Hello,

We run robotics courses for schools and need a small desktop robot that pupils can program: it balances on two wheels, each on a leg, and raises, lowers and leans its body as it drives. We expect to order 3,000 a year.

Our course boards have gates 135 mm high and 130 mm wide. The robot must pass them at its lowest, and be no longer than 150 mm. From there it should rise by at least 30 mm, and lean 20 degrees to either side for a few seconds. It should drive at 1 m/s, carry 100 g on its back and run for an hour on a charge. Please keep it under 700 g, since it will fall off things and onto fingers.

It works indoors, up to 30 C. Pupils knock it about, so it must take 20 N sideways at a wheel. When it is switched off it may lean over, but not onto its face. While pupils tune the balance, a teacher holds it by a 15 mm strap.

Our software runs on a Raspberry Pi Compute Module 4 (55 x 40 mm, holes 48 x 33 mm, about 5 W), with its microSD card changed from outside without tools. The robot needs a colour screen, a camera, a speaker, microphones, a few keys, and status lights that show from above. It charges from a common USB-C supply, 5 V and 2 A. Pupils build on its back with toy-brick pins: 4.8 mm holes on the 8 mm grid, with 6.2 x 0.8 mm collars, and the pin's lip latching 7 mm down.

The maker has machining, moulding, casting, sheet metal, printing and board assembly in house or close by, and buys motors, bearings, cells and fasteners from the usual catalogues.

Kind regards

## Design

**Keeping the wheels under the body**

A balancing robot wants its axle under its centre of mass at every height, or it must lean to crouch. A single swinging arm fails here. To bring the axle from 81 mm to 43 mm under the hip, an 81 mm arm swings 58 degrees and carries the wheel 69 mm fore or aft. Two driven joints a leg would cure that, but need four servos. I take a four-bar leg with one servo at the hip: thigh 47.5 mm, shin 47 mm, a heel of 14.2 mm behind the knee, and a 45.5 mm rear link to a pivot on the body. With the thigh between 28 and 60 degrees below level, the axle travels 38 mm and stays within 2 mm of the plumb line.

The lower end is set by the tyre. At full crouch the axle is 43.2 mm under the hip, the stretched tyre takes 31.2 mm and the hip cap 11.2 mm, so 0.8 mm remains. The fairing is bevelled where the tyre passes, because its outer face and the tyre's inner edge are only 0.1 mm apart sideways.

**Torque at hip and wheel**

I budget 560 g. My sum of the pieces comes to about 630 g, so I work with 0.73 kg including the payload. The legs carry about 0.42 kg of that. Near full crouch the wheel moves 82 mm per radian of hip, so each hip holds 2.06 N x 0.082 m = 0.17 N m. The servo I choose, 34 x 20 x 23 mm with metal gears, stalls at 0.44 N m, and I estimate that it can hold 0.2 N m. In a full lean the folded leg takes about four fifths of the weight: (0.8 x 7.2 - 1.5) N x cos 23° x 0.082 m = 0.32 N m. That is for seconds, not for parking. The wheel motor's reaction comes on top: near full crouch the lower leg turns about 0.95 degrees per degree of hip, so a peak of 0.2 N m at the wheel puts 0.19 N m on the hip. The sum of 0.51 N m is past stall, so the controller must hold the wheels back in a full lean.

For the wheels I weigh geared motors against direct drive. A gear's play opens just where the torque changes sign, which is upright. So each wheel has an outer-rotor brushless motor with 0.13 N m rated and 400 rpm, and its own driver and encoder. Two give 0.26 / 0.0312 = 8.3 N at the ground, more than the robot's 7.2 N weight, so up to a friction coefficient of 1 the tyres' grip limits a recovery before the motors do. The price is mass: the motors are the heaviest things aboard.

Stator and both bearings sit on one turned aluminium base, because the air gap is 0.3 mm and must depend on few parts. A turned bell carries the magnet ring. The moulded ABS wheel shell is centred on the bell by four pegs, and a silicone tyre is stretched over a rib on it.

**Plates for the joints, mouldings for the rest**

A body moulded in one would save pieces, but the distance between servo axis and rear pivot governs the linkage. I put both in one 2.5 mm aluminium 6061-T6 side plate, laser cut, then drilled and tapped where a hole fits something. Two plates stand 58 mm apart on an ABS cradle, closed by a bulkhead in front, a bent 1.2 mm cover behind, and a tie rod between their lower front tongues.

Thighs and rear links are 2.5 mm plate too, in 7075-T6. Servo torque hardly loads them; the sideways knock does. With the leg extended, 20 N at the ground acts 72 mm beyond the thigh's first slot. There 5.5 x 2.5 mm of metal is left, and it would see about 250 MPa in bending if it carried the knock alone. The foot also stands 57 mm to one side of the thigh's line, so a twist comes on top, and together they are too much for 6061. Being flat, each plate serves both sides. The lower legs are ABS mouldings, left and right, with a dish that holds the motor.

The passive pivots are shouldered M3 pins in flanged bronze bushes with 0.04 mm of play. The bush floats 0.06 mm between the pin's head and its seat, so the plate's thickness does not set the end play.

**An hour of power between two plates**

At 10 W, an hour needs 10 Wh. Two 18650 cells would do, but they are 65 mm long and the plates are 58 mm apart. Two 14500 cells fit, with a good half of the energy. Two 18500 cells give 7.4 V x 1.4 Ah = 10.4 Wh in a pack 51 mm long. It lies across the body above the servos, between foam at its ends and underneath and rubber behind. Charging from 5 V needs a step-up charger, which sits on the driver board under the top cover.

**Five watts behind a screen**

The head is 60 x 43 mm, little more than the computer. Its surface is about 0.0095 m², so 5 W would warm a sealed head by some 50 K. The servos leave 12 mm between them, and a 20 x 20 x 6 mm blower fits there. It blows through a slot in the bulkhead into a sawn aluminium profile with 12 fins, which a thermal pad joins to the processor. The air leaves through the ports, the sound slots and the camera hump. The four keys are tabs of the ABS head shell, over side switches on the carrier board.

**Back, arms and leads**

The top plate and cover are smoky polycarbonate, so the lamps on the driver board show through. The plate has the four pin holes on a 16 mm square, and a rear loop with a 19 x 6.4 mm window for the strap. Each fairing runs forward into an arm that ends 64 mm ahead of the hip. If the robot falls forward without power, it tips about 30 degrees when crouched and nearly 60 when extended, and comes down on both arms, with its face clear of the table. From full height its weight then lies only a little behind the arms' tips, so the swing might carry it over them.

Each wheel has a four-core lead that hangs in a loop from a clip on the servo to a window in the lower leg, long enough for the extended leg. Servos have three cores and the head has four. Battery thermistor and blower have plugs of different series, since their sockets are neighbours.

**Putting it together**

Cradle and bulkhead come first, then the side plates with their servos, closed over the tie rod. The blower follows, the battery slides in from the rear, and the driver board is clamped on the cradle's bosses by four standoffs, which later carry the top cover. The legs are built complete and go on with a rear pivot pin and one screw in the servo's spline. Back cover, head, fairings and lid close it. To change the battery, fairings, back cover, top cover and driver board come off. Legs and head stay, but it is a workshop job.

**Against the brief**

- Gate: met. About 121 of 135 mm high at the lowest and 115 of 130 mm wide over the wheel lobes.
- Length: met. About 135 of 150 mm at full crouch, the longest case.
- Rise: met, 38 mm for 30 asked.
- Lean of 20 degrees: the legs reach 23. The hip then works above its lasting torque and leaves less for the wheels' reaction, so heating and balance are to be tested.
- Speed: 2π x 0.0312 m x 400/60 = 1.31 m/s at 8.4 V. In proportion, 6.3 V gives 0.98 m/s, a miss, so the winding needs fewer turns; to be tested on a nearly empty battery.
- 100 g payload: level holding is within the estimated hip torque, but hard driving adds to it; to be tested.
- One hour: 10.4 Wh / 10 W = 1.04 h with new cells. The margin is thin, and the loads behind the 10 W must be summed; to be tested.
- Mass: met by my estimate, about 630 of 700 g, though 12% over my own budget.
- 20 N knock: not met yet. Below the knee, 20 N x 69 mm on 13.6 x 4 mm of ABS gives 38 MPa, about its yield, so the lower leg needs ribs. The thigh's bending stress is half of 7075-T6's 500 MPa yield, but the twist must be added. Lower leg, pivots, servo bearings and wheel bearings are to be tested.
- Computer at 30 C: to be tested. I expect about 70 C at the processor. The air flow must be worked out first: 5 W warms 0.5 m³/h by 30 K.
- Rest without power: met from the crouch, on the arms. A fall from full height is to be tested; if it goes over, the arms must be longer.
- Falls off a table: not shown. Arms, head and legs must be worked out and drop-tested.
- Strap, pin holes, card, screen, camera, sound, keys, lights and USB-C charging: provided.

The tightest place is the tyre at full crouch. There is no mechanical stop, and a hard turn bends the leg inward, so the controller's lower limit must be set with care. It doesn't act with the power off, so a stop for the thigh must be added.

design.py (build123d, millimetres) builds the pieces and their assembly, and ends with product, the parts list, where each made piece names the folder of its shop programs. Part 1 of 3:

FILE: design.py
"""Desktop wheel-legged balancing robot: two hub-motor wheels on four-bar legs, a servo at each hip, a display head.

x points to the rear, y to the robot's right, z up. Body sizes run from the hip axis; "out" is the distance from the middle plane.
"""
from math import acos, atan2, cos, degrees, hypot, radians, sin, tan

from build123d import *

LEFT, RIGHT = SIDES = (-1, 1)
DRAFT = 1.0
SLIM_DRAFT = 0.6
CORNER, ROOT = 0.5, 0.25  # inside radii of mouldings, in walls: where two walls meet, and at the root of a boss or key
PLATE = 2.5  # side plates, bulkhead, thighs and rear links

# Linkage: hip A, knee B, rear pivot C, body pivot D, axle W
THIGH = 47.5
SHIN = 47.0
HEEL = 14.2
LINK = 45.5
PIVOT_D = (21.7, 15.4)
THIGH_ANGLE = -40
THIGH_STANDING, THIGH_CROUCHED = -60, -28
WHEEL_ANGLE = 50

# Screws
M2, M2_CLEAR, M2_HEAD, M2_LOW = 2.0, 2.4, 4.0, 0.9
M2_SUNK, M2_SUNK_HIGH, M2_SINK = 3.8, 1.2, 4.4
M25, M25_CLEAR = 2.5, 2.9
M3 = 3.0
INSERT_M2, INSERT_M3 = (3.0, 3.0), (4.0, 4.0)  # across, long
INSERT_HEAD, KNURL_BITE = (6.4, 0.7), 0.06  # the M3 insert's head
WAFER_HEAD, HEAD_ROOM = 7.0, (0.5, 1.1)  # the fairing's recess over a screw's head: wider by, deep
CLINCH_HOLE, CLINCH_SHANK, CLINCH_BODY = 3.6, 0.8, (4.1, 1.65)  # miniature self-clinching nut M2
SHELL_SCREW, SHELL_SCREW_HEAD, SHELL_SCREW_LONG = 1.7, 2.9, 8.0

# Frame
PLATE_IN = 29.0
PLATE_OUT = PLATE_IN + PLATE
FRAME_FRONT, FRAME_REAR, FRAME_TOP = -25.3, 27.5, 32.3
BULKHEAD_BACK = FRAME_FRONT + PLATE
TAB_LOW, TAB_HIGH, TAB_PLAY = -17.0, -13.0, 0.1
SLOT_R, SLOT_PLAY = 0.8, 0.25  # the play takes up the sheet's scatter
SIDE_OUTLINE = [(FRAME_FRONT, FRAME_TOP, 6), (FRAME_FRONT, -11.4, 1.5), (-27.6, -13.2, 2), (-27.6, -21, 3), (-17.5, -21, 3), (-8, -14.6, 20), (4.6, -13.4, 1.5),
                (7, -10.8, 2), (12.4, -10.8, 2.5), (12.4, 1, 4), (15.6, 7.6, 3), (FRAME_REAR, 7.6, 4), (FRAME_REAR, FRAME_TOP, 2)]
FRAME_SCREWS = [(-17.2, 26), (7, 25), (-16.5, 14.5)]
FRAME_PILOT, FRAME_PILOT_HIGH, PILOT_PLAY = 5.3, PLATE - 0.3, 0.1  # the cradle's bosses stand in the side plate, and locate it
EAR_SCREWS = [(17.9, 28.2), (22, 24.6)]
SIDE_WINDOW = (-7.4, 2.6, 13.6, 29.2, 2)  # lightens the plate behind the fairing
FAIRING_SCREW, PANEL_SCREW, TIE_ROD = (-11.2, 21.6), (13, 14.6), (-20.3, -17.9)
TIE_ROD_FLATS, TIE_ROD_SPIGOT, TIE_ROD_THREAD = 5.0, (3.6, 1.2), 6.5
BULKHEAD_TOP = 31.3
BULKHEAD_SCREWS = [(-22, 28), (22, 28)]  # y, z

SERVO_FRONT, SERVO_REAR, SERVO_WIDE, SERVO_DEEP = -22.0, 12.0, 20.0, 23.0
SERVO_NECK, SERVO_NECK_HIGH = 9.0, 2.5
SERVO_SCREWS = [(x, z) for x in (-17, 8.8) for z in (-7.4, 7.4)]
SPLINE_TEETH, SPLINE_TIP, SPLINE_ROOT = 25, 4.95, 4.45
DISC_D, DISC_BEVEL, DISC_LONG, DISC_PILOT, DISC_PILOT_HIGH = 20.2, 0.8, 3.7, 8.5, 0.8
DISC_CIRCLE, DISC_RIM, DISC_STEP = 13.6, 1.7, 0.6
DOWEL, DOWEL_AT, DOWEL_TIGHT, DOWEL_PLAY = (2.5, 6.0), (DISC_CIRCLE / 2, 0), 0.015, 0.03  # clocks the thigh on the disc

# Blower between the servos, and its duct into the head
BLOWER, BLOWER_INLET = (20.0, 6.0), 12.0
BLOWER_Y = PLATE_IN - SERVO_DEEP - BLOWER[1] / 2
DUCT, DUCT_Z, DUCT_TOP = (4.4, 10.0), 3.0, 22.4  # the bulkhead's slot runs on up from the outlet, and feeds every fin

# Thigh, rear link and pivots
THIGH_IN = 35.7
HUB_R, KNEE_R = 10.1, 5.1
THIGH_BELLY = [(9, -2.4), (44.5, -3.4)]
THIGH_SLOTS = [(19.9, 5.1), (26.2, 4.4), (32.5, 3.7)]  # start, upper edge
THIGH_SLOT_LONG, THIGH_SLOT_LOW = 4.2, -0.7
THIGH_NOTCH = (2.0, 0.7)  # radius and depth: lets the cap's barbs pass
LINK_EYE_R, LINK_WIDE, LINK_SLOT_PITCH = 4.7, 5.0, 11.5
LINK_SLOT = (10.0, 1.8)
PIVOT_RISE, PIVOT_SEAT, SEAT_MOUTH = 0.9, 6.0, 6.4
BUSH_BORE, BUSH_FLANGE, BUSH_TIGHT, BUSH_FLOAT = 4.0, 7.0, 0.03, 0.06  # the bush runs between the pin's head and its seat, so the plate's thickness sets no play
LINK_IN = PLATE_OUT + PIVOT_RISE
KNEE_SEAT = THIGH_IN - PIVOT_RISE
PIN_HEAD, PIN_HEAD_HIGH, PIN_THREAD, PIN_SLOT = 9.2, 1.5, 3.6, (0.8, 0.7)
PIN_JOURNAL, PIN_GROUND = 3.7, BUSH_BORE - 0.04
PIN_RELIEF, PIN_NECK = 2.35, 0.85  # the thread's relief under the shoulder: across, long
PIN_SLOT_ANGLES = (0, 35, 0)  # at D, B and C
CAP_HIGH, CAP_WALL, CAP_RIM_R, CAP_BAR, CAP_BAR_HIGH = 2.4, 1.2, 11.2, (17.8, 4.8), 1.0
CAP_RIM_ARC, CAP_ARM_ARC, CAP_ARM, CAP_SPIGOT = 92, 24, 1.04, 1.5
CAP_RIB, CAP_NOTCH = (24, 0.03), (3.0, 0.6)  # three ribs: degrees, tight; the notch takes a blade
CAP_CATCH, CAP_BARB = PLATE + DISC_RIM + 0.05, (0.32, 1.6, 1.3)  # the barb: deep, wide, long

# Lower leg, from the axle along the line to the knee
LEG_IN = 27.5
LEG_THICK = PLATE_OUT - LEG_IN
LEG_EDGE = 0.7
DISH_R, DISH_HIGH, DISH_FLOOR = 24.0, 6.5, 2.0
LEG_OUTLINE = [(12, -19.4, 0), (26.5, -8.6, 18), (60.4, -5.7, 6.5), (63.3, -20.4, 2.8), (69.7, -20.4, 2.8), (66.4, 4.8, 5), (26.5, 7.5, 18), (12, 19.4, 0)]
KNEE_BOSS = 8.4
LEAD_AT, LEAD_WINDOW = 15.5, (5.0, 5.6)
LEAD_D, RELIEF_SUNK, RELIEF_BARB = 3.2, 0.6, (0.4, 0.8)
MOTOR_SOCKET = 7.0  # on the motor board, from the axle toward the window
CLIP_AT, CLIP_BASE, CLIP_REACH = (11.0, -4.5), (8.0, 1.0), 2.8  # y, z
MOTOR_CIRCLE, MOTOR_SCREW_ANGLES = 21.0, (60, 180, 300)
MOTOR_SINK, MOTOR_POST, MOTOR_PAD = (6.0, 2.3), 5.4, (9.0, 3.9)
HOOK_FROM, HOOK_TO, HOOK_WIDE, HOOK_DEEP, HOOK_WALL, HOOK_GAP = 48.0, 55.0, 8.6, 5.9, 1.4, 1.6

# Hub motor, 48 x 20, along its axis from the board's inner face
MOTOR_IN, MOTOR_D, MOTOR_LONG = 32.0, 48.0, 20.0
MOTOR_BOARD_D, MOTOR_BOARD_THICK, MOTOR_BOARD_HOLE = 43.6, 1.0, 6.2
MOTOR_BOARD_CIRCLE, MOTOR_BOARD_ANGLES = 38.4, (90, 240)
BASE_D, BASE_POCKET, BASE_FLOOR, BASE_FLANGE, BASE_STEP = 44.0, 34.6, 3.0, 6.4, 15.0
TUBE_D, TUBE_END, TUBE_WEB = 12.0, 16.0, 6.8
PHASE_HOLE, PHASE_AT, PHASE_ANGLE = 3.0, 15.0, 270
LIGHT_HOLE, LIGHT_CIRCLE = 8.0, 24.4  # lighten base and bell
WHEEL_BEARING, WHEEL_RACE = (4.0, 8.0, 3.0), 5.6  # MR84ZZ
INNER_BEARING, OUTER_BEARING = 5.2, 13.2
SPRING_SEAT = INNER_BEARING + WHEEL_BEARING[2]
SPRING_D, SPRING_WIRE, SPRING_FREE = 7.8, 0.5, 11.0
RACE_SPACER = (4.1, 5.2, OUTER_BEARING - SPRING_SEAT)
STATOR_D, STATOR_SLOTS, STACK_FROM, STACK_LONG, END_TURN = 40.0, 12, 9.0, 6.5, 1.6
TOOTH_WIDE, COIL_WIDE = 3.6, (4.4, 8.8)  # the coil at the tooth's root and at its tip
ROTOR_POLES, ROTOR_FROM, ROTOR_BORE, AIR_GAP, POLE_LONG, POLE_ARC = 14, 6.8, 45.0, 0.3, 7.5, 18
BELL_FROM, BELL_RIM = 17.6, 19.0
BELL_PEGS, BELL_PEG_HOLE, BELL_LEAD_IN = 39.0, 3.2, 0.3
SHAFT_HEAD, SHAFT_FIT, BELL_FIT = 5.6, 0.004, 0.026
ENCODER_MAGNET = (4.0, 1.5)

# Wheel, in the motor's coordinates
TYRE_R, TREAD_HIGH, TYRE_FROM, TYRE_WIDE, TYRE_SHOULDER = 30.5, 0.8, 3.8, 16.0, 2.4
TYRE_STRETCH = 0.8  # moulded under the rim's size
TYRE_MID = TYRE_FROM + TYRE_WIDE / 2
CHEVRONS, CHEVRON_WIDE, CHEVRON_LONG, CHEVRON_POINT = 32, 9.8, 3.0, 2.0
RIM_R, RIM_FROM, RIM_BORE_R, RIM_RIB = 26.9, 2.3, 24.5, (3.0, 0.8)
WHEEL_FACE, WHEEL_FACE_R, WHEEL_WALL = 23.5, 24.7, 1.6
HUB_DISH_R, HUB_DISH_DEEP = 12.7, 1.3
LOBE_FROM, LOBE_TO, LOBE_WIDE, LOBE_TOP = 5.2, 19.1, 8.2, 25.5
SHELL_PILOT_LONG, SHELL_PLAY = 3.0, 0.35
WHEEL_SCREWS, WHEEL_SEAT, WHEEL_BOSS = 2 * LOBE_TO - LOBE_WIDE, 22.7, 7.2  # a screw in each lobe holds the shell on the bell
PLUG, PLUG_TIGHT = (5.0, 1.5), 0.2

# Fairing
FAIRING_THICK, FAIRING_LAND, PANEL_THICK = 4.2, 1.1, 2.6
FAIRING_OUTLINE = [(30.5, FRAME_TOP, 1.5), (-25.4, FRAME_TOP, 6), (-25.6, -9.6, 8), (-64.7, -38.2, 2.3), (-63.4, -42.7, 2.1), (-14.8, -19.2, 12), (-8.3, 11.8, 0.6),
                   (15.4, 11.8, 3), (16.7, 20.5, 1.5), (33.4, 20.5, 1.5), (32.8, 28.3, 3)]
FAIRING_CROWN = [(45, 28.3, 0), (-18.8, 28.3, 5.5), (-21.3, -9.9, 6), (-70, -44.4, 0), (-70, -60, 0), (45, -60, 0)]
FAIRING_BEVELS = [4.0, 5.6, 2.0, 0, 0, 0]
ARM_TIP = [(-49.5, -32.5, 3), (-57, -23.5, 0), (-75, -30, 0), (-75, -55, 0), (-54, -55, 0)]
ARM_RAMP = 6.0
EAR_FRONT, EAR_ROOT, EAR_AT, EAR_TIP = -29.7, -20.0, 10.2, 1.2
EAR_FLANK = [(EAR_ROOT, 9.6, 0), (-23.6, 6.1, 8), (EAR_FRONT, 4.5, 1.5)]  # x, half height
EAR_BLEND = [(-24.0, 7.8, 0), (-25.3, 7.8, 0), (-25.6, 5.4, 3), (-28.5, 4.5, 0)]
EAR_SCOOP, EAR_SCOOP_LEVEL = (-32.0, -24.0, 2.6), 2.0  # from x, to x, half height
PANEL_RECESS = [(-5.4, 19, 3), (-7.4, 8, 0), (19, 8, 0), (19, 19, 0)]
FAIRING_TAPER = (24.2, 11)  # from x, degrees
FAIRING_POCKET = [(24.2, 27.6, 1), (-18.1, 27.6, 3), (-19.9, -10.2, 1.5), (-14.2, -10.2, 1), (-8.2, 22.3, 2), (24.2, 22.3, 1)]
POCKET_DEEP, FAIRING_BOSS, FAIRING_SUNK = 1.8, 5.8, 0.4
TYRE_RELIEF = (61.2, 2.0)  # across and deep: bevels the lower edge where the stretched tyre passes at full crouch

# Battery, cradle and driver board
CELL_D, PACK_LONG, CELL_X, CELL_Z = 18.8, 51.0, (-10.4, 8.4), 20.5
DECK_LOW, DECK_TOP, DECK_REAR, CRADLE_REAR, CRADLE_LOW = 29.9, 31.3, 14.5, 12.8, 10.6
CRADLE_END, CRADLE_FRONT, CRADLE_BOSS, CRADLE_LEAD_IN = 2.2, 1.6, 5.6, 0.8
CRADLE_RIB, CRADLE_RIB_Y = (1.4, 13.0), 10.0
STANDOFFS = [(x, y) for x in (-16, 20) for y in (-17, 17)]
STANDOFF_HIGH, STANDOFF_STUD, STANDOFF_FLATS = 6.0, 4.0, 3.5
DRIVER_LOW, DRIVER_THICK, DRIVER_FRONT, DRIVER_REAR, DRIVER_WIDE = 33.2, 1.2, -22.2, 25.2, 62.0
DRIVER_TOP = DRIVER_LOW + DRIVER_THICK
SOCKET_ROW, INNER_ROW = 21.4, 16.8
SOCKETS = {"left servo": (SOCKET_ROW, -22.5), "left wheel": (SOCKET_ROW, -11.3), "battery": (22.2, -2.7), "right wheel": (SOCKET_ROW, 5.9), "charge": (SOCKET_ROW, 11.65),
           "right servo": (SOCKET_ROW, 22.5), "thermistor": (INNER_ROW, -5.5), "blower": (INNER_ROW, 0.1)}
HEAD_SOCKET = (-15.5, -5.0)
INSULATOR = (CELL_X[1] - CELL_X[0] + CELL_D, CELL_D - 0.2, 2.0)  # foam end pads, squeezed by 0.6: they take up the pack's scatter
PAD_SIZE, BUFFER_SIZE, BUFFER_Y = (30.0, 46.0, 1.5), (9.7, 6.0, 10.0), 17.0  # free sizes; the pack squeezes the foam by a quarter, the rubber by an eighth

# Back cover
SHEET, BEND_R = 1.2, 1.2
BACK_TOP, BACK_KNEE, BACK_SLOPE, BACK_FLAP, BACK_WIDE = 31.5, -0.5, 27, 21.5, 52.0
BACK_EAR_LOW, BACK_EAR_HIGH, BACK_EAR_FRONT = 21.5, 31.3, 14.7
VENT_D, VENT_PITCH, VENT_COLUMNS, VENT_ROWS = 2.0, 4.0, 11, 4
CHARGE_AT, CHARGE_BODY, CHARGE_DEEP = (-15.0, 6.0), (12.0, 6.0), 7.2  # y, z

# Top cover and top plate
COVER_LOW, COVER_TOP, COVER_WALL, COVER_FRONT, COVER_REAR = 32.5, 42.8, 1.4, -24.4, 27.4
FIN_IN, FIN_OUT, FIN_TOP, FIN_FRONT, FIN_LONG, FIN_BEVEL = 30.8, 34.8, 44.3, -24.7, 56.1, (2.9, 1.7)
COVER_ROOM = 32.8
OVAL_AT, OVAL = (16.0, 25.0), (14.0, 8.0)
COVER_SINK = (4.6, 0.4)
SWITCH_AT, SWITCH_BODY, SWITCH_CAP, SWITCH_HIGH, SWITCH_TRAVEL = (OVAL_AT[0] - 1, -OVAL_AT[1]), (5.8, 5.0), (4.8, 2.6), 10.0, 2.0  # the power button
TOP_FRONT, TOP_REAR, TOP_WIDE, TOP_LOW_END, TOP_HIGH_END = -28.5, 38.2, 25.4, 44.3, 45.7
TOP_PAD, TOP_PAD_HIGH, STUD_PITCH, STUD_HOLE, STUD_BOSS = 23.6, 46.2, 16.0, 4.8, 7.4
STUD_COLLAR, STUD_LATCH = (6.2, 0.8), 7.0  # toy-brick pin hole: the collar's recess, and the depth at which the pin's lip latches
STUD_PLAY = 0.15  # round each boss of the top plate, for the two mouldings' scatter
LOOP_LOW, LOOP_WINDOW, LOOP_AT = 42.0, (6.4, 19.0), 32.2
HOOD_LOW, HOOD_CHEEK = 37.6, 1.9

# Head: X to the viewer's right, Y up from its middle, Z forward from the bulkhead
HEAD_Z, HEAD_WIDE, HEAD_HIGH, HEAD_DEEP, HEAD_R, HEAD_WALL, HEAD_SEAM = 10.2, 60.0, 43.0, 20.8, 3.2, 1.2, 10.0
HUMP_WIDE, HUMP_TOP, HUMP_R, HUMP_BLEND, HUMP_FRONT, HUMP_BACK = 20.6, 31.3, 2.5, 7.3, 18.3, 3.5
HUMP_FOOT = (37.6, 0.35)  # the ledge that it stands on: wide, high
HUMP_CORNER = 0.3  # inside; camera and antenna lie close to it
LENS_AT, LENS_D = 25.7, 6.5
HUMP_SCREWS = [(-9.2, 23.2), (9.2, 23.2)]
LUGS, LUG_R, LUG_FRONT, LUG_BACK = [(-29.8, -23.4), (29.8, -23.4)], 2.9, 17.8, 5.0
SHELL_SINK, SHELL_SEAT, SHELL_CLEAR, SHELL_PILOT, SHELL_BOSS, SHELL_SPIGOT = 3.1, 14.4, 1.9, 1.35, 5.0, (3.5, 0.8)
WINDOW, WINDOW_THICK = (58.2, 41.2, 2.4), 0.8
DISPLAY = (47.8, 34.6, 2.2)  # 2.0 inch panel
BUTTON_Y, BUTTON_D, BUTTON_PROUD = 13.1, 4.4, 1.0
BUTTON_Z, BUTTON_ROOT = 13.0, 18.8
BUTTON_TAB = 1.1  # the tab is thinned from inside to the least wall that fills
BUTTON_BACK = HEAD_WIDE / 2 - BUTTON_TAB
BUTTON_SLOT = 0.7
KEY_SWITCH, KEY_PLUNGER, KEY_PLAY = (3.8, 1.9, 1.6), (1.8, 0.4), 0.1
KEY_SWITCH_X = BUTTON_BACK - KEY_PLAY - KEY_SWITCH[1] / 2
BOARD_RIB = (1.2, 7.6)  # wedge ribs, wide and at Y, centre the shell on the carrier board, so the keys' play stays small
LEAD_PORT, LEAD_PORT_Y = (10.6, 5.0), 26.4  # passes the head lead's plug and the blower's air
MIC_WINDOW, MIC_HOLE = (-21.4, 15.6, 4.0, 3.4), (15.2, 15.4, 1.6)  # X, Z and size
CARD_SLOT, CARD_MOUTH, CARD_GUIDE = (11.3, 1.1), 0.5, (1.0, 3.5)  # the guide ribs, wide and at Y, reach the socket
CARD, CARD_SOCKET, CARD_SOCKET_X, CARD_OUT = (15.0, 11.0, 0.8), (11.4, 12.0, 1.4), -22.3, 4.0  # microSD
CARD_GRIP = 0.03  # the socket's contacts press on the card
PORTS = [(-14.0, 9.6, 5.4), (16.5, 7.4, 5.2)]  # USB-C and micro-HDMI: X, width, depth from the seam
SOUND_SLOTS, SOUND_SLOT = (-2.1, 1.3, 4.7, 8.1), (1.3, 6.0)
HEAD_SCREWS = [(x, y) for x in (-14, 14) for y in (-16.3, 16.3)]
MODULE, MODULE_HOLES = (55.0, 40.0, 1.2), [(x, y) for x in (-24, 24) for y in (-16.5, 16.5)]  # Compute Module 4 outline and holes
MODULE_Z, MODULE_STACK, PROCESSOR, POST_D = 6.2, 3.0, (15.0, 2.3), 5.0
CARRIER, CARRIER_Z = (57.3, 39.4, 1.2), MODULE_Z + MODULE[2] + MODULE_STACK
CARD_Z = CARRIER_Z + CARRIER[2] + 0.4 + CARD[2] / 2
SPACER_D, SPACER_PILOT, SPACER_HOLE = 4.35, (2.8, 1.0), 3.0
CARRIER_SOCKETS = {"head": (15.6, 6.0), "camera": (0, 7.5), "display": (-6.5, -2.0), "speaker": (14.5, -5.0)}
SPREADER, SPREADER_EAR, SPREADER_WINDOW = (36.0, 38.0), 1.5, 41.0  # a finned profile, whose fins stand on the bulkhead
FINS, FIN_THICK, FIN_PITCH, FIN_HIGH, FIN_BASE = 12, 1.0, 2.3, 2.1, 1.0
ANTENNA = (15.0, 5.0, 0.2)  # in the hump's roof, clear of the boards
CAMERA, SPEAKER, SPEAKER_AT = (8.0, 4.2), (12.0, 17.0, 3.5), (3.0, -8.5)


def polar(radius, angle, centre=(0, 0)):
    return centre[0] + radius * cos(radians(angle)), centre[1] + radius * sin(radians(angle))


def heading(start, end):
    return degrees(atan2(end[1] - start[1], end[0] - start[0]))


def linkage(thigh_angle):
    """Knee, rear pivot and axle for an angle of the thigh."""
    knee = polar(THIGH, thigh_angle)
    span = hypot(PIVOT_D[0] - knee[0], PIVOT_D[1] - knee[1])
    shin_angle = heading(knee, PIVOT_D) - degrees(acos((HEEL ** 2 + span ** 2 - LINK ** 2) / (2 * HEEL * span)))
    return knee, polar(HEEL, shin_angle, knee), polar(-SHIN, shin_angle, knee)


KNEE, PIVOT_C, AXLE = linkage(THIGH_ANGLE)
SHIN_ANGLE, LINK_ANGLE = heading(AXLE, KNEE), heading(PIVOT_D, PIVOT_C)
HIP_HEIGHT = TYRE_R - AXLE[1]


def level(z):
    return Plane.XY.offset(z)


def under(z):
    """The level z, facing down, with X and Y as seen from below."""
    return Plane((0, 0, z), x_dir=(1, 0, 0), z_dir=(0, 0, -1))


def area(corners):
    return sum(a[0] * b[1] - b[0] * a[1] for a, b in zip(corners, corners[1:] + corners[:1])) / 2


def outline(corners, plane=Plane.XY):
    """A face through corners (x, y, radius), which looks along its plane's normal."""
    corners = corners if area(corners) > 0 else corners[::-1]
    points, turns = [Vector(c[0], c[1]) for c in corners], []
    for k, corner in enumerate(corners):
        here, radius = points[k], corner[2] if len(corner) > 2 else 0
        back, on = (points[k - 1] - here).normalized(), (points[(k + 1) % len(points)] - here).normalized()
        half = acos(back.dot(on)) / 2
        run = radius / tan(half)
        turns.append((here + back * run, here + (back + on).normalized() * (radius / sin(half) - radius), here + on * run) if radius else (here, None, here))
    edges = []
    for (start, middle, end), following in zip(turns, turns[1:] + turns[:1]):
        if middle is not None:
            edges.append(Edge.make_three_point_arc(start, middle, end))
        if (following[0] - end).length > 1e-6:
            edges.append(Edge.make_line(end, following[0]))
    return plane.location * Face(Wire(edges))


def inset(corners, by):
    """The corners with each side moved inward, by one size or by a size for each side."""
    count, hand = len(corners), 1 if area(corners) > 0 else -1
    by = by if isinstance(by, list) else [by] * count
    moved = []
    for k, (x, y, radius) in enumerate(corners):
        a, b = (Vector(q[0] - p[0], q[1] - p[1]).normalized() for p, q in ((corners[k - 1], corners[k]), (corners[k], corners[(k + 1) % count])))
        turn = hand * a.cross(b).Z
        shift = (b * by[k - 1] - a * by[k]) / turn
        moved.append((x + shift.X, y + shift.Y, radius and max(radius - (by[k - 1] + by[k]) / 2 * (1 if turn > 0 else -1), 0.2)))
    return moved


def rectangle(x0, x1, y0, y1, radius=0):
    return [(x0, y0, radius), (x1, y0, radius), (x1, y1, radius), (x0, y1, radius)]


def centred(wide, high, radius=0, at=(0, 0)):
    return rectangle(at[0] - wide / 2, at[0] + wide / 2, at[1] - high / 2, at[1] + high / 2, radius)


def flipped(corners):
    """The corners as seen from below."""
    return [(x, -y, radius) for x, y, radius in corners]


def section(corners):
    """A half section (radius, z) to revolve about Z."""
    return outline(corners, Plane.XZ)


def disc(diameter, z=0, at=(0, 0), down=False):
    return Face(Wire.make_circle(diameter / 2, Plane((at[0], at[1], z), z_dir=(0, 0, -1 if down else 1))))


def lean(height, angle=DRAFT):
    return height * tan(radians(angle))


def hollow_of(mouth, depth, draft, radius):
    """The room inside a moulding: drafted from its mouth, and rounded where its walls meet its floor."""
    with BuildPart() as room:
        extrude(mouth, depth, taper=draft)
        fillet(room.faces().sort_by(Axis(mouth.center(), mouth.normal_at()))[-1].edges(), radius)
    return room.part


def edges_at(edges, z):
    return edges.filter_by_position(Axis.Z, z - 0.01, z + 0.01)


def spline_corners(play=0.0):
    return [polar((SPLINE_TIP, SPLINE_ROOT)[k % 2] / 2 + play, k * 180 / SPLINE_TEETH) for k in range(2 * SPLINE_TEETH)]


# Frame


def make_side_plate():
    with BuildPart() as plate:
        with BuildSketch():
            add(outline(SIDE_OUTLINE))
            Circle((SERVO_NECK + 0.1) / 2, mode=Mode.SUBTRACT)
            add(outline(tab_slot()), mode=Mode.SUBTRACT)
            add(outline(rectangle(*SIDE_WINDOW)), mode=Mode.SUBTRACT)
            for points, diameter in ((EAR_SCREWS + SERVO_SCREWS, M2_CLEAR), (FRAME_SCREWS, FRAME_PILOT), ([TIE_ROD], TIE_ROD_SPIGOT[0]), ([FAIRING_SCREW, PANEL_SCREW], M2), ([PIVOT_D], M3)):
                with Locations(*points):
                    Circle(diameter / 2, mode=Mode.SUBTRACT)
        extrude(amount=PLATE)
    return plate.part


def tab_slot():
    """The slot for a bulkhead's tab runs on past the tab by its corners' radius."""
    return rectangle(FRAME_FRONT - SLOT_PLAY, BULKHEAD_BACK + SLOT_PLAY, TAB_LOW - SLOT_R, TAB_HIGH + SLOT_R - 0.6, SLOT_R)


def bulkhead_outline():
    edge, tab, r = PLATE_IN - TAB_PLAY, PLATE_OUT - 0.2, SLOT_R
    half = [(PLATE_IN - 4, TAB_LOW + 2, 2), (PLATE_IN - 2.5, TAB_LOW, r), (tab, TAB_LOW, 0.4), (tab, TAB_HIGH - 0.6, 0.4), (edge - r, TAB_HIGH - 0.6, r), (edge - r, TAB_HIGH + 1.6, r),
            (edge, TAB_HIGH + 2.6, r), (edge, BULKHEAD_TOP, 1.5)]
    return half + [(-x, y, radius) for x, y, radius in half[::-1]]


def make_bulkhead():
    with BuildPart() as bulkhead:
        extrude(outline(bulkhead_outline()), PLATE)
        extrude(outline(rectangle(-BLOWER_Y - DUCT[0] / 2, -BLOWER_Y + DUCT[0] / 2, DUCT_Z - DUCT[1] / 2, DUCT_TOP, 1)), PLATE, mode=Mode.SUBTRACT)
        with Locations(*[(x, y + HEAD_Z, PLATE) for x, y in HEAD_SCREWS]):
            Hole(M2 / 2)
        with Locations(*[(x, y, PLATE) for x, y in BULKHEAD_SCREWS]):
            CounterSinkHole(M2_CLEAR / 2, M2_SINK / 2, counter_sink_angle=90)
    return bulkhead.part


def spigot_profile():
    """The tie rod's end, from its face to the shoulder."""
    r, end = (TIE_ROD_SPIGOT[0] - PILOT_PLAY) / 2, PLATE_IN + TIE_ROD_SPIGOT[1]
    return [(r - 0.3, end), (r, end - 0.3), (r, PLATE_IN)]


def make_tie_rod():
    """Hexagon bar, held by a spanner while its screws go in."""
    end = PLATE_IN + TIE_ROD_SPIGOT[1]
    with BuildPart() as rod:
        with BuildSketch():
            RegularPolygon(TIE_ROD_FLATS / 2, 6, major_radius=False)
        extrude(amount=PLATE_IN, both=True)
        for side in SIDES:
            revolve(section([(r, side * z) for r, z in [(0, end), *spigot_profile(), (0, PLATE_IN)]]), Axis.Z)
        with Locations(level(end), under(-end)):
            Hole(M2 / 2, TIE_ROD_THREAD)
            Hole((M2 - 0.4) / 2, TIE_ROD_THREAD + 2)
    return rod.part


def cradle_deck():
    tongue, end, y = CRADLE_BOSS / 2 + 0.2, STANDOFFS[-1][0] + CRADLE_BOSS / 2 + 0.4, STANDOFFS[-1][1]
    half = [(CRADLE_REAR, PLATE_IN, 0), (BULKHEAD_BACK, PLATE_IN, 0)]
    rear = [(DECK_REAR, y - tongue, 1), (end, y - tongue, 2), (end, y + tongue, 2), (CRADLE_REAR, y + tongue, 1)]
    return rear + half + [(x, -v, r) for x, v, r in (rear + half)[::-1]]


def frame_seats():
    """Where the cradle's bosses leave its end walls, facing out."""
    return [Plane((x, side * PLATE_IN, z), z_dir=(0, side, 0)) for side in SIDES for x, z in FRAME_SCREWS]


def make_cradle():
    """Joins the side plates, houses the battery and carries the driver board"""
    depth = DECK_LOW - CRADLE_LOW
    with BuildPart() as cradle:
        extrude(outline([(BULKHEAD_BACK, DECK_LOW), (CRADLE_REAR, DECK_LOW), (CRADLE_REAR - lean(depth, 3), CRADLE_LOW), (BULKHEAD_BACK, CRADLE_LOW)], Plane.XZ), PLATE_IN, both=True)
        bay, mouth = PLATE_IN - CRADLE_END, CRADLE_REAR - 4
        half = [(BULKHEAD_BACK + CRADLE_FRONT, bay, 1), (mouth, bay, 0), (CRADLE_REAR + 1, bay + CRADLE_LEAD_IN, 0)]
        room = half + flipped(half)[::-1]
        extrude(outline(inset(room, -lean(depth, SLIM_DRAFT)), level(CRADLE_LOW)), depth, taper=SLIM_DRAFT, mode=Mode.SUBTRACT)
        extrude(outline(cradle_deck(), level(DECK_LOW)), DECK_TOP - DECK_LOW)
        for y, z in BULKHEAD_SCREWS:
            block = rectangle(BULKHEAD_BACK + 0.5, BULKHEAD_BACK + INSERT_M2[1] + 1.3, y - CRADLE_BOSS / 2, y + CRADLE_BOSS / 2, 0.5)
            extrude(outline(flipped(block), under(DECK_LOW)), DECK_LOW - z + CRADLE_BOSS / 2 - 0.3, taper=DRAFT)
        for side in SIDES:  # ribs that the pack is pressed against
            (wide, long), y, face = CRADLE_RIB, side * CRADLE_RIB_Y, CELL_X[0] - CELL_D / 2 + lean(DECK_LOW - CELL_Z, SLIM_DRAFT)
            extrude(outline(rectangle(BULKHEAD_BACK + 0.5, face, y - wide / 2, y + wide / 2), under(DECK_LOW)), long, taper=SLIM_DRAFT)
        stop = rectangle(BULKHEAD_BACK, BULKHEAD_BACK + CRADLE_FRONT - lean(depth, SLIM_DRAFT), BLOWER_Y - BLOWER[1] / 2 + 0.2, BLOWER_Y + BLOWER[1] / 2 - 0.2)
        extrude(outline(flipped(stop), under(CRADLE_LOW)), CRADLE_LOW - BLOWER[0] / 2)  # the blower is pushed up against it
        for at in STANDOFFS:
            extrude(disc(CRADLE_BOSS, DECK_TOP, at), DRIVER_LOW - DECK_TOP, taper=DRAFT)
            extrude(disc(INSERT_M2[0], DECK_LOW, at), DRIVER_LOW - DECK_LOW, mode=Mode.SUBTRACT)
        with Locations(*[Plane((BULKHEAD_BACK, y, z), z_dir=(-1, 0, 0)) for y, z in BULKHEAD_SCREWS]):
            Hole(INSERT_M2[0] / 2, INSERT_M2[1] + 0.3)
        for seat in frame_seats():
            extrude(seat.location * disc(FRAME_PILOT - PILOT_PLAY), FRAME_PILOT_HIGH, taper=SLIM_DRAFT)
            with Locations(seat.offset(FRAME_PILOT_HIGH)):
                Hole(INSERT_M2[0] / 2, INSERT_M2[1] + 0.3)
    return cradle.part


def back_vents():
    """Vent holes in the flap: y, and the distance down the slope."""
    return [((k - (VENT_COLUMNS - 1) / 2) * VENT_PITCH, 5 + row * VENT_PITCH) for k in range(VENT_COLUMNS) for row in range(VENT_ROWS)]


def make_back_cover():
    inner, flap = FRAME_REAR - SHEET, -90 - BACK_SLOPE
    knee_in = (inner, BACK_KNEE + lean(SHEET, BACK_SLOPE / 2))
    end = polar(BACK_FLAP, flap, (FRAME_REAR, BACK_KNEE))
    profile = [(FRAME_REAR, BACK_TOP), (inner, BACK_TOP), (*knee_in, BEND_R), polar(SHEET, flap - 90, end), end, (FRAME_REAR, BACK_KNEE, BEND_R + SHEET)]
    slope = Plane((FRAME_REAR, 0, BACK_KNEE), x_dir=(0, -1, 0), z_dir=(cos(radians(BACK_SLOPE)), 0, -sin(radians(BACK_SLOPE))))
    with BuildPart() as cover:
        extrude(outline(profile, Plane.XZ), BACK_WIDE / 2, both=True)
        fillet([e for e in cover.edges() if abs(e.length - SHEET) < 0.01 and e.center().Z < BACK_KNEE - 10], 3)
        for side in SIDES:
            root, out = side * BACK_WIDE / 2, side * PLATE_IN
            ear = [(FRAME_REAR, root), (FRAME_REAR, out, BEND_R + SHEET), (BACK_EAR_FRONT, out), (BACK_EAR_FRONT, out - side * SHEET), (inner, out - side * SHEET, BEND_R), (inner, root)]
            extrude(outline(ear, level(BACK_EAR_LOW)), BACK_EAR_HIGH - BACK_EAR_LOW)
        with Locations(*[Plane((x, 0, z), z_dir=(0, 1, 0)) for x, z in EAR_SCREWS]):
            Hole(CLINCH_HOLE / 2)
        with BuildSketch(slope):
            with Locations(*back_vents()):
                Circle(VENT_D / 2)
        extrude(amount=-SHEET, mode=Mode.SUBTRACT)
        extrude(outline(centred(CHARGE_BODY[0] + 0.2, CHARGE_BODY[1] + 0.2, 1, CHARGE_AT), Plane.YZ.offset(inner)), SHEET, mode=Mode.SUBTRACT)
    return cover.part


def ear_outline(half):
    return [(x, EAR_AT + z, r) for x, z, r in half] + [(x, EAR_AT - z, r) for x, z, r in half[::-1]]


def make_fairing(side=LEFT):
    """Side fairing with its resting arm; Z runs outward from the side plate."""
    rise = FAIRING_THICK - FAIRING_LAND
    with BuildPart() as crown:
        loft([outline(inset(FAIRING_CROWN, [-b * reach for b in FAIRING_BEVELS]), level(FAIRING_THICK - rise * reach)) for reach in (1.5, -0.1)], ruled=True)
        loft([outline(inset(ARM_TIP, by), level(z)) for by, z in ((-ARM_RAMP, -0.4), (0.2, FAIRING_THICK + 0.2))], ruled=True)
    with BuildPart() as ear:
        extrude(outline(ear_outline(EAR_FLANK)), FAIRING_THICK, taper=8)
        ramp = [(EAR_FRONT - 1, 0), (EAR_FRONT - 1, EAR_TIP - 0.3), (EAR_ROOT, FAIRING_THICK - 0.1), (EAR_ROOT, 0)]
        extrude(outline(ramp, Plane.XZ), FRAME_TOP, both=True, mode=Mode.INTERSECT)
        extrude(outline(ear_outline(EAR_BLEND)), EAR_TIP, taper=DRAFT)
    with BuildPart() as fairing:
        extrude(outline(FAIRING_OUTLINE), FAIRING_THICK, taper=DRAFT)
        add(crown.part, mode=Mode.INTERSECT)
        add(ear.part)
        front, rear, half = EAR_SCOOP
        extrude(outline(rectangle(front, rear, EAR_AT - half, EAR_AT + half, 1.2), level(EAR_SCOOP_LEVEL)), FAIRING_THICK - EAR_SCOOP_LEVEL, taper=-45, mode=Mode.SUBTRACT)
        extrude(outline(PANEL_RECESS, level(PANEL_THICK)), FAIRING_THICK - PANEL_THICK + 0.1, taper=-42, mode=Mode.SUBTRACT)
        start, angle = FAIRING_TAPER
        extrude(outline([(start, FAIRING_THICK), polar(15, -angle, (start, FAIRING_THICK)), (start + 15, FAIRING_THICK + 1), (start, FAIRING_THICK + 1)], Plane.XZ), 40, both=True, mode=Mode.SUBTRACT)
        extrude(disc(TYRE_RELIEF[0], FAIRING_THICK, linkage(THIGH_CROUCHED)[2], down=True), TYRE_RELIEF[1], taper=45, mode=Mode.SUBTRACT)
        extrude(outline(FAIRING_POCKET), POCKET_DEEP, taper=DRAFT, mode=Mode.SUBTRACT)
        for at, across in [(at, WAFER_HEAD) for at in FRAME_SCREWS] + [(at, M2_HEAD) for at in EAR_SCREWS]:
            extrude(disc(across + HEAD_ROOM[0], 0, at), HEAD_ROOM[1], taper=DRAFT, mode=Mode.SUBTRACT)
        extrude(disc(FAIRING_BOSS, POCKET_DEEP, FAIRING_SCREW, down=True), POCKET_DEEP, taper=DRAFT)
        for at, face in ((FAIRING_SCREW, FAIRING_THICK), (TIE_ROD, FAIRING_THICK), (PANEL_SCREW, PANEL_THICK)):
            extrude(disc(M2_SINK, face - FAIRING_SUNK, at), FAIRING_SUNK + 0.1, mode=Mode.SUBTRACT)
            extrude(disc(M2_SINK, face - FAIRING_SUNK, at, down=True), (M2_SINK - M2_CLEAR) / 2, taper=45, mode=Mode.SUBTRACT)
            extrude(disc(M2_CLEAR, 0, at), face, mode=Mode.SUBTRACT)
        if side == RIGHT:
            mirror(about=Plane.XZ, mode=Mode.REPLACE)
    return fairing.part


def make_left_fairing():
    return make_fairing(LEFT)


def make_right_fairing():
    return make_fairing(RIGHT)


def cover_room():
    return rectangle(COVER_FRONT + COVER_WALL, COVER_REAR - COVER_WALL, -COVER_ROOM, COVER_ROOM, 3)


def cover_notch():
    """The way in for the head's lead, in y and z."""
    return [(HEAD_SOCKET[1] - 3.6, COVER_LOW - 0.5, 0), (HEAD_SOCKET[1] + 3.6, COVER_LOW - 0.5, 0), (HEAD_SOCKET[1] + 3.2, 38.4, 1), (HEAD_SOCKET[1] - 3.2, 38.4, 1)]


def make_top_cover():
    ceiling, (run, back) = COVER_TOP - COVER_WALL, FIN_BEVEL
    with BuildPart() as cover:
        extrude(outline(rectangle(COVER_FRONT, COVER_REAR, -FIN_IN - 1.2, FIN_IN + 1.2), level(COVER_LOW)), COVER_TOP - COVER_LOW, taper=DRAFT)
        fillet(cover.edges().group_by(Axis.Z)[-1].filter_by(Axis.Y), 1.8)
        for side in SIDES:
            with BuildPart():
                front, rear = FIN_FRONT, FIN_FRONT + FIN_LONG
                plan = [(front, FIN_IN, 1.2), (front, FIN_OUT - back, 1.5), (front + run, FIN_OUT, 3), (rear - run, FIN_OUT, 3), (rear, FIN_OUT - back, 1.5), (rear, FIN_IN, 1.2)]
                fin = extrude(outline([(x, side * y, r) for x, y, r in plan], level(COVER_LOW)), FIN_TOP - COVER_LOW, taper=DRAFT)
                fillet(fin.edges().group_by(Axis.Z)[-1], 0.9)
        add(hollow_of(outline(cover_room(), level(COVER_LOW)), ceiling - COVER_LOW, DRAFT, CORNER * COVER_WALL), mode=Mode.SUBTRACT)
        for at in STANDOFFS:
            extrude(disc(5.6, ceiling, at, down=True), ceiling - DRIVER_TOP - STANDOFF_HIGH, taper=DRAFT)
            fillet(edges_at(cover.edges(Select.LAST), ceiling), ROOT * COVER_WALL)
        with Locations(*[(x, y, COVER_TOP) for x, y in STANDOFFS]):
            CounterBoreHole(M2_CLEAR / 2, COVER_SINK[0] / 2, COVER_SINK[1])
        with BuildSketch(level(ceiling)):
            with Locations(*[(OVAL_AT[0], side * OVAL_AT[1]) for side in SIDES]):
                RectangleRounded(*OVAL, 3.4)
            with Locations(*stud_places()):
                Circle(STUD_BOSS / 2 + STUD_PLAY)
        extrude(amount=COVER_WALL, mode=Mode.SUBTRACT)
        extrude(outline(cover_notch(), Plane.YZ.offset(COVER_FRONT - 1)), COVER_WALL + 2, mode=Mode.SUBTRACT)
    return cover.part


def stud_places():
    return [(i * STUD_PITCH / 2, j * STUD_PITCH / 2) for i in SIDES for j in SIDES]


def make_top_plate():
    half = TOP_WIDE / 2
    plan = [(TOP_FRONT, -half, 1.5), (TOP_REAR, -half, 5), (TOP_REAR, half, 5), (TOP_FRONT, half, 1.5)]
    with BuildPart() as plate:
        extrude(outline(plan, level(COVER_TOP)), TOP_PAD_HIGH - COVER_TOP, taper=DRAFT)
        extrude(outline([(TOP_FRONT - 1, TOP_LOW_END), (TOP_REAR + 1, TOP_HIGH_END), (TOP_REAR + 1, TOP_PAD_HIGH + 1), (TOP_FRONT - 1, TOP_PAD_HIGH + 1)], Plane.XZ), TOP_WIDE, both=True, mode=Mode.SUBTRACT)
        fillet(plate.faces().sort_by(Axis.Z)[-1].edges(), 0.6)
        with BuildPart():
            pad = extrude(outline(centred(TOP_PAD, TOP_PAD, 4), level(COVER_TOP + 1)), TOP_PAD_HIGH - COVER_TOP - 1, taper=3)
            fillet(pad.edges().group_by(Axis.Z)[-1], 0.4)
        loop = [(COVER_REAR + 0.1, -half, 0), *plan[1:3], (COVER_REAR + 0.1, half, 0)]
        extrude(outline(loop, under(COVER_TOP)), COVER_TOP - LOOP_LOW, taper=10)
        extrude(outline(centred(*LOOP_WINDOW, 2, (LOOP_AT, 0)), level(LOOP_LOW)), TOP_PAD_HIGH - LOOP_LOW, taper=-2, mode=Mode.SUBTRACT)
        for side in SIDES:
            cheek = [(TOP_FRONT, side * half, 1.5), (COVER_FRONT - 0.1, side * half, 0.3), (COVER_FRONT - 0.1, side * (half - HOOD_CHEEK), 0.3), (TOP_FRONT, side * (half - HOOD_CHEEK), 0.3)]
            extrude(outline(cheek, under(COVER_TOP)), COVER_TOP - HOOD_LOW, taper=DRAFT)
        for at in stud_places():  # toy-brick pin holes on the 8 mm grid
            extrude(disc(STUD_BOSS, COVER_TOP, at, down=True), COVER_TOP - TOP_PAD_HIGH + STUD_LATCH, taper=DRAFT)
            extrude(disc(STUD_HOLE, TOP_PAD_HIGH - STUD_COLLAR[1], at, down=True), STUD_LATCH - STUD_COLLAR[1], taper=-SLIM_DRAFT, mode=Mode.SUBTRACT)
            extrude(disc(STUD_COLLAR[0], TOP_PAD_HIGH - STUD_COLLAR[1], at), STUD_COLLAR[1], taper=-DRAFT, mode=Mode.SUBTRACT)
    return plate.part

def make_driver_board():
    with BuildPart() as board:
        extrude(outline(rectangle(DRIVER_FRONT, DRIVER_REAR, -DRIVER_WIDE / 2, DRIVER_WIDE / 2, 3)), DRIVER_THICK)
        with Locations(*STANDOFFS):
            Hole(1.1)
    return board.part


def make_power_switch_body():
    wide, high = SWITCH_BODY
    with BuildPart() as switch:
        extrude(outline(centred(wide, wide, 0.3)), high)
        chamfer(switch.edges().group_by(Axis.Z)[-1], 0.25)
        extrude(outline(centred(3, 3), under(high)), 1, mode=Mode.SUBTRACT)
        extrude(outline(centred(4, 4), under(high - 0.7)), SWITCH_TRAVEL + 1.1, mode=Mode.SUBTRACT)
    return switch.part


def make_power_switch_button():
    """Standing out; its foot is held under the body's lip."""
    foot = SWITCH_BODY[1] - 1.75
    with BuildPart() as button:
        extrude(outline(centred(3.8, 3.8), level(foot)), 1)
        extrude(outline(centred(2.8, 2.8), level(foot)), SWITCH_HIGH - SWITCH_CAP[1] - foot)
        extrude(disc(SWITCH_CAP[0], SWITCH_HIGH, down=True), SWITCH_CAP[1])
        fillet(button.edges().group_by(Axis.Z)[-1], 0.5)
    return button.part


def make_battery_pack():
    """Two 18500 cells in a sleeve, the protection board between them"""
    with BuildPart() as pack:
        with BuildSketch(Plane.XZ):
            with Locations(*[(x, 0) for x in CELL_X]):
                Circle(CELL_D / 2)
            with Locations((sum(CELL_X) / 2, 1)):
                Rectangle(CELL_D / 2, CELL_D - 5)
        extrude(amount=PACK_LONG / 2, both=True)
    return pack.part


def insulator_outline():
    return centred(*INSULATOR[:2], INSULATOR[1] / 2 - 0.3)


def make_battery_insulator():
    with BuildPart() as insulator:
        extrude(outline(insulator_outline()), INSULATOR[2])
    return insulator.part


def make_battery_pad():
    with BuildPart() as pad:
        extrude(outline(centred(*PAD_SIZE[:2], 2)), PAD_SIZE[2])
    return pad.part


def make_battery_buffer():
    with BuildPart() as buffer:
        extrude(outline(centred(*BUFFER_SIZE[:2], 1)), BUFFER_SIZE[2])
    return buffer.part


def make_charging_socket():
    """Snap-in USB-C socket for power; the panel's outer face is z = 0."""
    with BuildPart() as socket:
        extrude(outline(centred(*CHARGE_BODY, 1), under(0)), CHARGE_DEEP)
        extrude(outline(centred(CHARGE_BODY[0] + 2, CHARGE_BODY[1] + 2, 2)), 0.8)
        for side in SIDES:
            edge = side * CHARGE_BODY[0] / 2
            extrude(outline([(edge, -SHEET - 0.02), (edge + side * 0.5, -SHEET - 0.02), (edge, -SHEET - 3)], Plane.XZ), 1.5, both=True)
        extrude(outline(centred(8.4, 2.6, 1.25), under(0.8)), 6.2, mode=Mode.SUBTRACT)  # USB Type-C mouth
        extrude(outline(centred(6.7, 0.7), level(-5.4)), 4.5)
    return socket.part


def make_blower():
    """The outlet is at x = 0, the inlet on the face z = 0, and Y points down."""
    size, thick = BLOWER
    with BuildPart() as blower:
        extrude(outline([(0, -size / 2, 0.5), (size, -size / 2, 6), (size, size / 2, 6), (0, size / 2, 4)]), thick)
        with Locations(Plane((size / 2, 0, 0), z_dir=(0, 0, -1))):
            Hole(BLOWER_INLET / 2, thick - 0.8)
        extrude(outline(centred(*DUCT[::-1], 0, (-DUCT_Z, thick / 2)), Plane.YZ), size / 2, mode=Mode.SUBTRACT)
        extrude(disc(BLOWER_INLET - 5, 1, (size / 2, 0)), thick - 1.8)
    return blower.part


def make_cable_clip():
    """The adhesive face is z = 0; the lead runs along Y."""
    base, thick = CLIP_BASE
    with BuildPart() as clip:
        with BuildSketch(Plane.XZ):
            with Locations((0, CLIP_REACH)):
                Circle(LEAD_D / 2 + 0.8)
            with Locations((0, thick / 2)):
                Rectangle(base, thick)
            with Locations((0, CLIP_REACH)):
                Circle(LEAD_D / 2, mode=Mode.SUBTRACT)
            with Locations((0, CLIP_REACH + LEAD_D / 2)):
                Rectangle(1.2, LEAD_D, mode=Mode.SUBTRACT)
        extrude(amount=base / 2, both=True)
    return clip.part


# Hip


def make_servo_case():
    """The face that meets the side plate is z = 0. Its motor, gears, bearings and encoder come inside it and aren't drawn"""
    body = rectangle(SERVO_FRONT, SERVO_REAR, -SERVO_WIDE / 2, SERVO_WIDE / 2, 1.5)
    with BuildPart() as case:
        extrude(outline(body, under(0)), SERVO_DEEP)
        for seam in (7, 19):
            extrude(outline(body, under(-seam)), 0.3, mode=Mode.SUBTRACT)
            extrude(outline(inset(body, 0.3), under(-seam)), 0.3)
        extrude(disc(SERVO_NECK), SERVO_NECK_HIGH)
        with Locations((0, 0, SERVO_NECK_HIGH)):
            Hole(3.03, 8)
        with Locations(*SERVO_SCREWS):
            Hole(M2 / 2, 4)
    return case.part


def make_servo_output():
    """The disc's seat is z = 0."""
    top = DISC_LONG + DISC_PILOT_HIGH - 0.2
    with BuildPart() as output:
        extrude(disc(6, 0, down=True), 8.45)
        extrude(outline(spline_corners()), top)
        with Locations((0, 0, top)):
            Hole(M25 / 2, 6.5)
    return output.part


def disc_profile():
    """The bevel clears the heads of the servo's screws; the cap's barbs catch behind the rim, whose 45 degree back lets them go at a pull."""
    r, pilot, top, step = DISC_D / 2, (DISC_PILOT - 0.05) / 2, DISC_LONG + DISC_PILOT_HIGH, DISC_LONG - DISC_RIM
    return [(r - DISC_STEP - DISC_BEVEL, 0), (r - DISC_STEP, DISC_BEVEL), (r - DISC_STEP, step - DISC_STEP / 2), (r, step + DISC_STEP / 2), (r, DISC_LONG), (pilot, DISC_LONG), (pilot, top - 0.3), (pilot - 0.3, top)]


def make_servo_disc():
    top = DISC_LONG + DISC_PILOT_HIGH
    with BuildPart() as servo_disc:
        revolve(section([(0, 0), *disc_profile(), (0, top)]), Axis.Z)
        extrude(outline(spline_corners(0.02)), top, mode=Mode.SUBTRACT)  # 25-tooth servo spline
        with PolarLocations(DISC_CIRCLE / 2, 4, 45):
            Hole(M2 / 2)
        with Locations(DOWEL_AT):
            Hole((DOWEL[0] - DOWEL_TIGHT) / 2)
    return servo_disc.part


def make_thigh_dowel():
    with BuildPart() as dowel:
        extrude(disc(DOWEL[0]), DOWEL[1])
        chamfer(dowel.edges().filter_by(GeomType.CIRCLE), DOWEL[0] / 10)
    return dowel.part


def both_faces(*points):
    """A plate serves both sides, so its bush goes in from either face."""
    return [Plane((x, y, z), z_dir=(0, 0, way)) for x, y in points for z, way in ((PLATE, 1), (0, -1))]


def make_thigh():
    slant = degrees(acos((HUB_R - KNEE_R) / THIGH))
    with BuildPart() as thigh:
        with BuildSketch() as plan:
            Circle(HUB_R)
            with Locations((THIGH, 0)):
                Circle(KNEE_R)
            add(outline([(0, 0), *THIGH_BELLY, (THIGH, 0), polar(KNEE_R, slant, (THIGH, 0)), polar(HUB_R, slant)]))
            fillet([v for v in plan.vertices() if v.Y < -2 and 5 < v.X < THIGH - 2], 1.5)
            for start, upper in THIGH_SLOTS:
                reach, r = upper - THIGH_SLOT_LOW, SLOT_R
                add(outline([(start - 0.6, THIGH_SLOT_LOW, r), (start + THIGH_SLOT_LONG, THIGH_SLOT_LOW, r), (start + THIGH_SLOT_LONG + reach, upper, r), (start + reach - 0.6, upper, r)]), mode=Mode.SUBTRACT)
            Circle(DISC_PILOT / 2, mode=Mode.SUBTRACT)
            with PolarLocations(HUB_R + THIGH_NOTCH[0] - THIGH_NOTCH[1], 2, 90 - THIGH_ANGLE):
                Circle(THIGH_NOTCH[0], mode=Mode.SUBTRACT)
            with PolarLocations(DISC_CIRCLE / 2, 4, 45):
                Circle(M2_CLEAR / 2, mode=Mode.SUBTRACT)
            with Locations(DOWEL_AT):
                Circle((DOWEL[0] + DOWEL_PLAY) / 2, mode=Mode.SUBTRACT)
        extrude(amount=PLATE)
        with Locations(*both_faces((THIGH, 0))):
            CounterSinkHole(PIVOT_SEAT / 2, SEAT_MOUTH / 2, counter_sink_angle=90)
    return thigh.part


def make_rear_link():
    middle = LINK_EYE_R - LINK_WIDE / 2
    with BuildPart() as link:
        with BuildSketch() as plan:
            with Locations((0, 0), (LINK, 0)):
                Circle(LINK_EYE_R)
            with Locations((LINK / 2, middle)):
                Rectangle(LINK, LINK_WIDE)
            fillet([v for v in plan.vertices() if abs(v.Y - middle + LINK_WIDE / 2) < 0.01], 1.5)
            with Locations(*[(LINK / 2 + k * LINK_SLOT_PITCH, middle) for k in (-1, 0, 1)]):
                SlotOverall(*LINK_SLOT, mode=Mode.SUBTRACT)
        extrude(amount=PLATE)
        with Locations(*both_faces((0, 0), (LINK, 0))):
            CounterSinkHole(PIVOT_SEAT / 2, SEAT_MOUTH / 2, counter_sink_angle=90)
    return link.part


def arc_band(inner, outer, middle, sweep, z):
    points = [[Vector(*polar(r, middle + k * sweep / 2), z) for k in (-1, 0, 1)] for r in (outer, inner)]
    return Face(Wire([Edge.make_three_point_arc(*points[0]), Edge.make_line(points[0][2], points[1][2]), Edge.make_three_point_arc(*points[1][::-1]), Edge.make_line(points[1][0], points[0][0])]))


def cap_slit(hand):
    """Through a snap arm, from its barb up to the cap."""
    return outline(rectangle(-CAP_BARB[1] / 2, CAP_BARB[1] / 2, -CAP_CATCH, 0), Plane((0, hand * (HUB_R - 0.8), 0), x_dir=(-hand, 0, 0), z_dir=(0, hand, 0)))


def make_hip_cap():
    """The thigh's outer face is z = 0."""
    room, (deep, wide, long) = CAP_HIGH - CAP_WALL, CAP_BARB
    with BuildPart() as cap:
        revolve(section([(0, 0), (HUB_R + 0.1, 0), (HUB_R + 0.1 - lean(CAP_HIGH), CAP_HIGH, 0.4), (0, CAP_HIGH)]), Axis.Z)
        for hand in SIDES:
            extrude(arc_band(HUB_R - 1, CAP_RIM_R, hand * 90, CAP_RIM_ARC, 0), CAP_HIGH - 0.4, taper=DRAFT)
            reach = CAP_CATCH + long + 0.2
            loft([arc_band(HUB_R + 0.02 + by, HUB_R + 0.02 + CAP_ARM - by, hand * 90, CAP_ARM_ARC - 2 * degrees(by / HUB_R), z) for by, z in ((0, 0), (lean(reach, SLIM_DRAFT), -reach))], ruled=True)
            extrude(cap_slit(hand), 3, mode=Mode.SUBTRACT)
            barb = [(HUB_R + 0.3, 0), (HUB_R - deep, 0), (HUB_R - deep, -0.2), (HUB_R + 0.1, -long), (HUB_R + 0.3, -long)]
            extrude(outline([(hand * y, z - CAP_CATCH) for y, z in barb], Plane.YZ), wide / 2, both=True)
        with BuildPart():
            bar = extrude(outline(centred(*CAP_BAR, 0.7), level(CAP_HIGH)), CAP_BAR_HIGH, taper=8)
            fillet(bar.edges().group_by(Axis.Z)[-1], 0.3)
        extrude(disc(DISC_CIRCLE + M2_HEAD + 0.5), room, taper=DRAFT, mode=Mode.SUBTRACT)
        extrude(outline(rectangle(DISC_CIRCLE / 2, CAP_RIM_R, -CAP_NOTCH[0] / 2, CAP_NOTCH[0] / 2)), CAP_NOTCH[1], taper=5, mode=Mode.SUBTRACT)
        spigot, (rib, tight) = DISC_PILOT / 2 - 0.1, CAP_RIB  # slides into the thigh
        revolve(section([(3.2, room), (3.2, -CAP_SPIGOT), (spigot - 0.2, -CAP_SPIGOT), (spigot, 0.3 - CAP_SPIGOT), (spigot, room)]), Axis.Z)
        crest = DISC_PILOT / 2 + tight
        for k in range(3):
            revolve(section([(3.5, room), (3.5, 0.3 - CAP_SPIGOT), (spigot, 0.3 - CAP_SPIGOT), (crest, 0.7 - CAP_SPIGOT), (crest, room)]).rotate(Axis.Z, 120 * k - rib / 2), Axis.Z, rib)
    return cap.part


# Lower leg and pivots


def hook_profile():
    """The cable hook's section across the leg, in y and z."""
    half, wall, deep = HOOK_WIDE / 2, HOOK_WALL, -HOOK_DEEP
    return [(half, 0.5, 0), (half, deep, 3), (-half, deep, 3), (-half, -HOOK_GAP, 0.4), (wall - half, -HOOK_GAP, 0.4), (wall - half, deep + wall, 3 - wall), (half - wall, deep + wall, 3 - wall), (half - wall, 0.5, 0)]


def make_lower_leg(side=LEFT):
    """The inner face is z = 0; the axle is the origin, and the knee lies along X."""
    edge, bore = LEG_EDGE, BASE_D / 2 + 0.1
    motor_seat, knee_seat = MOTOR_IN + BASE_FLOOR - LEG_IN, KNEE_SEAT - LEG_IN
    with BuildPart() as leg:
        waist = inset(LEG_OUTLINE, lean(LEG_THICK - 2 * edge))
        loft([outline(inset(LEG_OUTLINE, edge)), outline(LEG_OUTLINE, level(edge)), outline(waist, level(LEG_THICK - edge)), outline(inset(waist, edge), level(LEG_THICK))], ruled=True)
        revolve(section([(0, 0), (DISH_R - edge, 0), (DISH_R, edge), (DISH_R - lean(DISH_HIGH - edge), DISH_HIGH), (0, DISH_HIGH)]), Axis.Z)
        add(hollow_of(disc(2 * bore, DISH_HIGH, down=True), DISH_HIGH - DISH_FLOOR, SLIM_DRAFT, CORNER * DISH_FLOOR), mode=Mode.SUBTRACT)
        for angle in MOTOR_SCREW_ANGLES:
            at = polar(MOTOR_CIRCLE / 2, angle)
            extrude(disc(MOTOR_PAD[0], DISH_FLOOR, at), MOTOR_PAD[1] - DISH_FLOOR, taper=15)
            fillet(edges_at(leg.edges(Select.LAST), DISH_FLOOR), ROOT * DISH_FLOOR)
            extrude(disc(MOTOR_POST + 0.2, MOTOR_PAD[1], at), motor_seat - MOTOR_PAD[1], taper=DRAFT)
            fillet(edges_at(leg.edges(Select.LAST), MOTOR_PAD[1]), ROOT * DISH_FLOOR)
            extrude(disc(MOTOR_SINK[0] + 0.4, 0, at), MOTOR_SINK[1], taper=8, mode=Mode.SUBTRACT)
            extrude(disc(M25_CLEAR, MOTOR_SINK[1], at), motor_seat - MOTOR_SINK[1], taper=-SLIM_DRAFT, mode=Mode.SUBTRACT)
        extrude(outline(centred(*LEAD_WINDOW, 0.5, (LEAD_AT, 0))), DISH_FLOOR, mode=Mode.SUBTRACT)
        extrude(disc(KNEE_BOSS, LEG_THICK, (SHIN, 0)), knee_seat - INSERT_HEAD[1] - LEG_THICK, taper=5)
        extrude(disc(BUSH_FLANGE + 0.4, LEG_THICK, (SHIN + HEEL, 0), down=True), INSERT_HEAD[1], taper=5, mode=Mode.SUBTRACT)
        for x, seat, floor in ((SHIN, knee_seat, DISH_FLOOR), (SHIN + HEEL, LEG_THICK, 0)):
            extrude(disc(INSERT_M3[0], seat - INSERT_HEAD[1], (x, 0), down=True), seat - INSERT_HEAD[1] - floor, taper=SLIM_DRAFT, mode=Mode.SUBTRACT)
        with BuildPart():
            loft([outline(hook_profile(), Plane.YZ.offset(HOOK_FROM)), outline(inset(hook_profile(), lean(HOOK_TO - HOOK_FROM, SLIM_DRAFT)), Plane.YZ.offset(HOOK_TO))], ruled=True)
            slant, low = lean(HOOK_DEEP + 2, 3), -HOOK_DEEP - 1
            extrude(outline([(HOOK_FROM, 1), (HOOK_TO, 1), (HOOK_TO - slant, low), (HOOK_FROM + slant, low)], Plane.XZ), HOOK_WIDE, both=True, mode=Mode.INTERSECT)
        if side == RIGHT:
            mirror(about=Plane.XZ, mode=Mode.REPLACE)
    return leg.part


def make_left_lower_leg():
    return make_lower_leg(LEFT)


def make_right_lower_leg():
    return make_lower_leg(RIGHT)
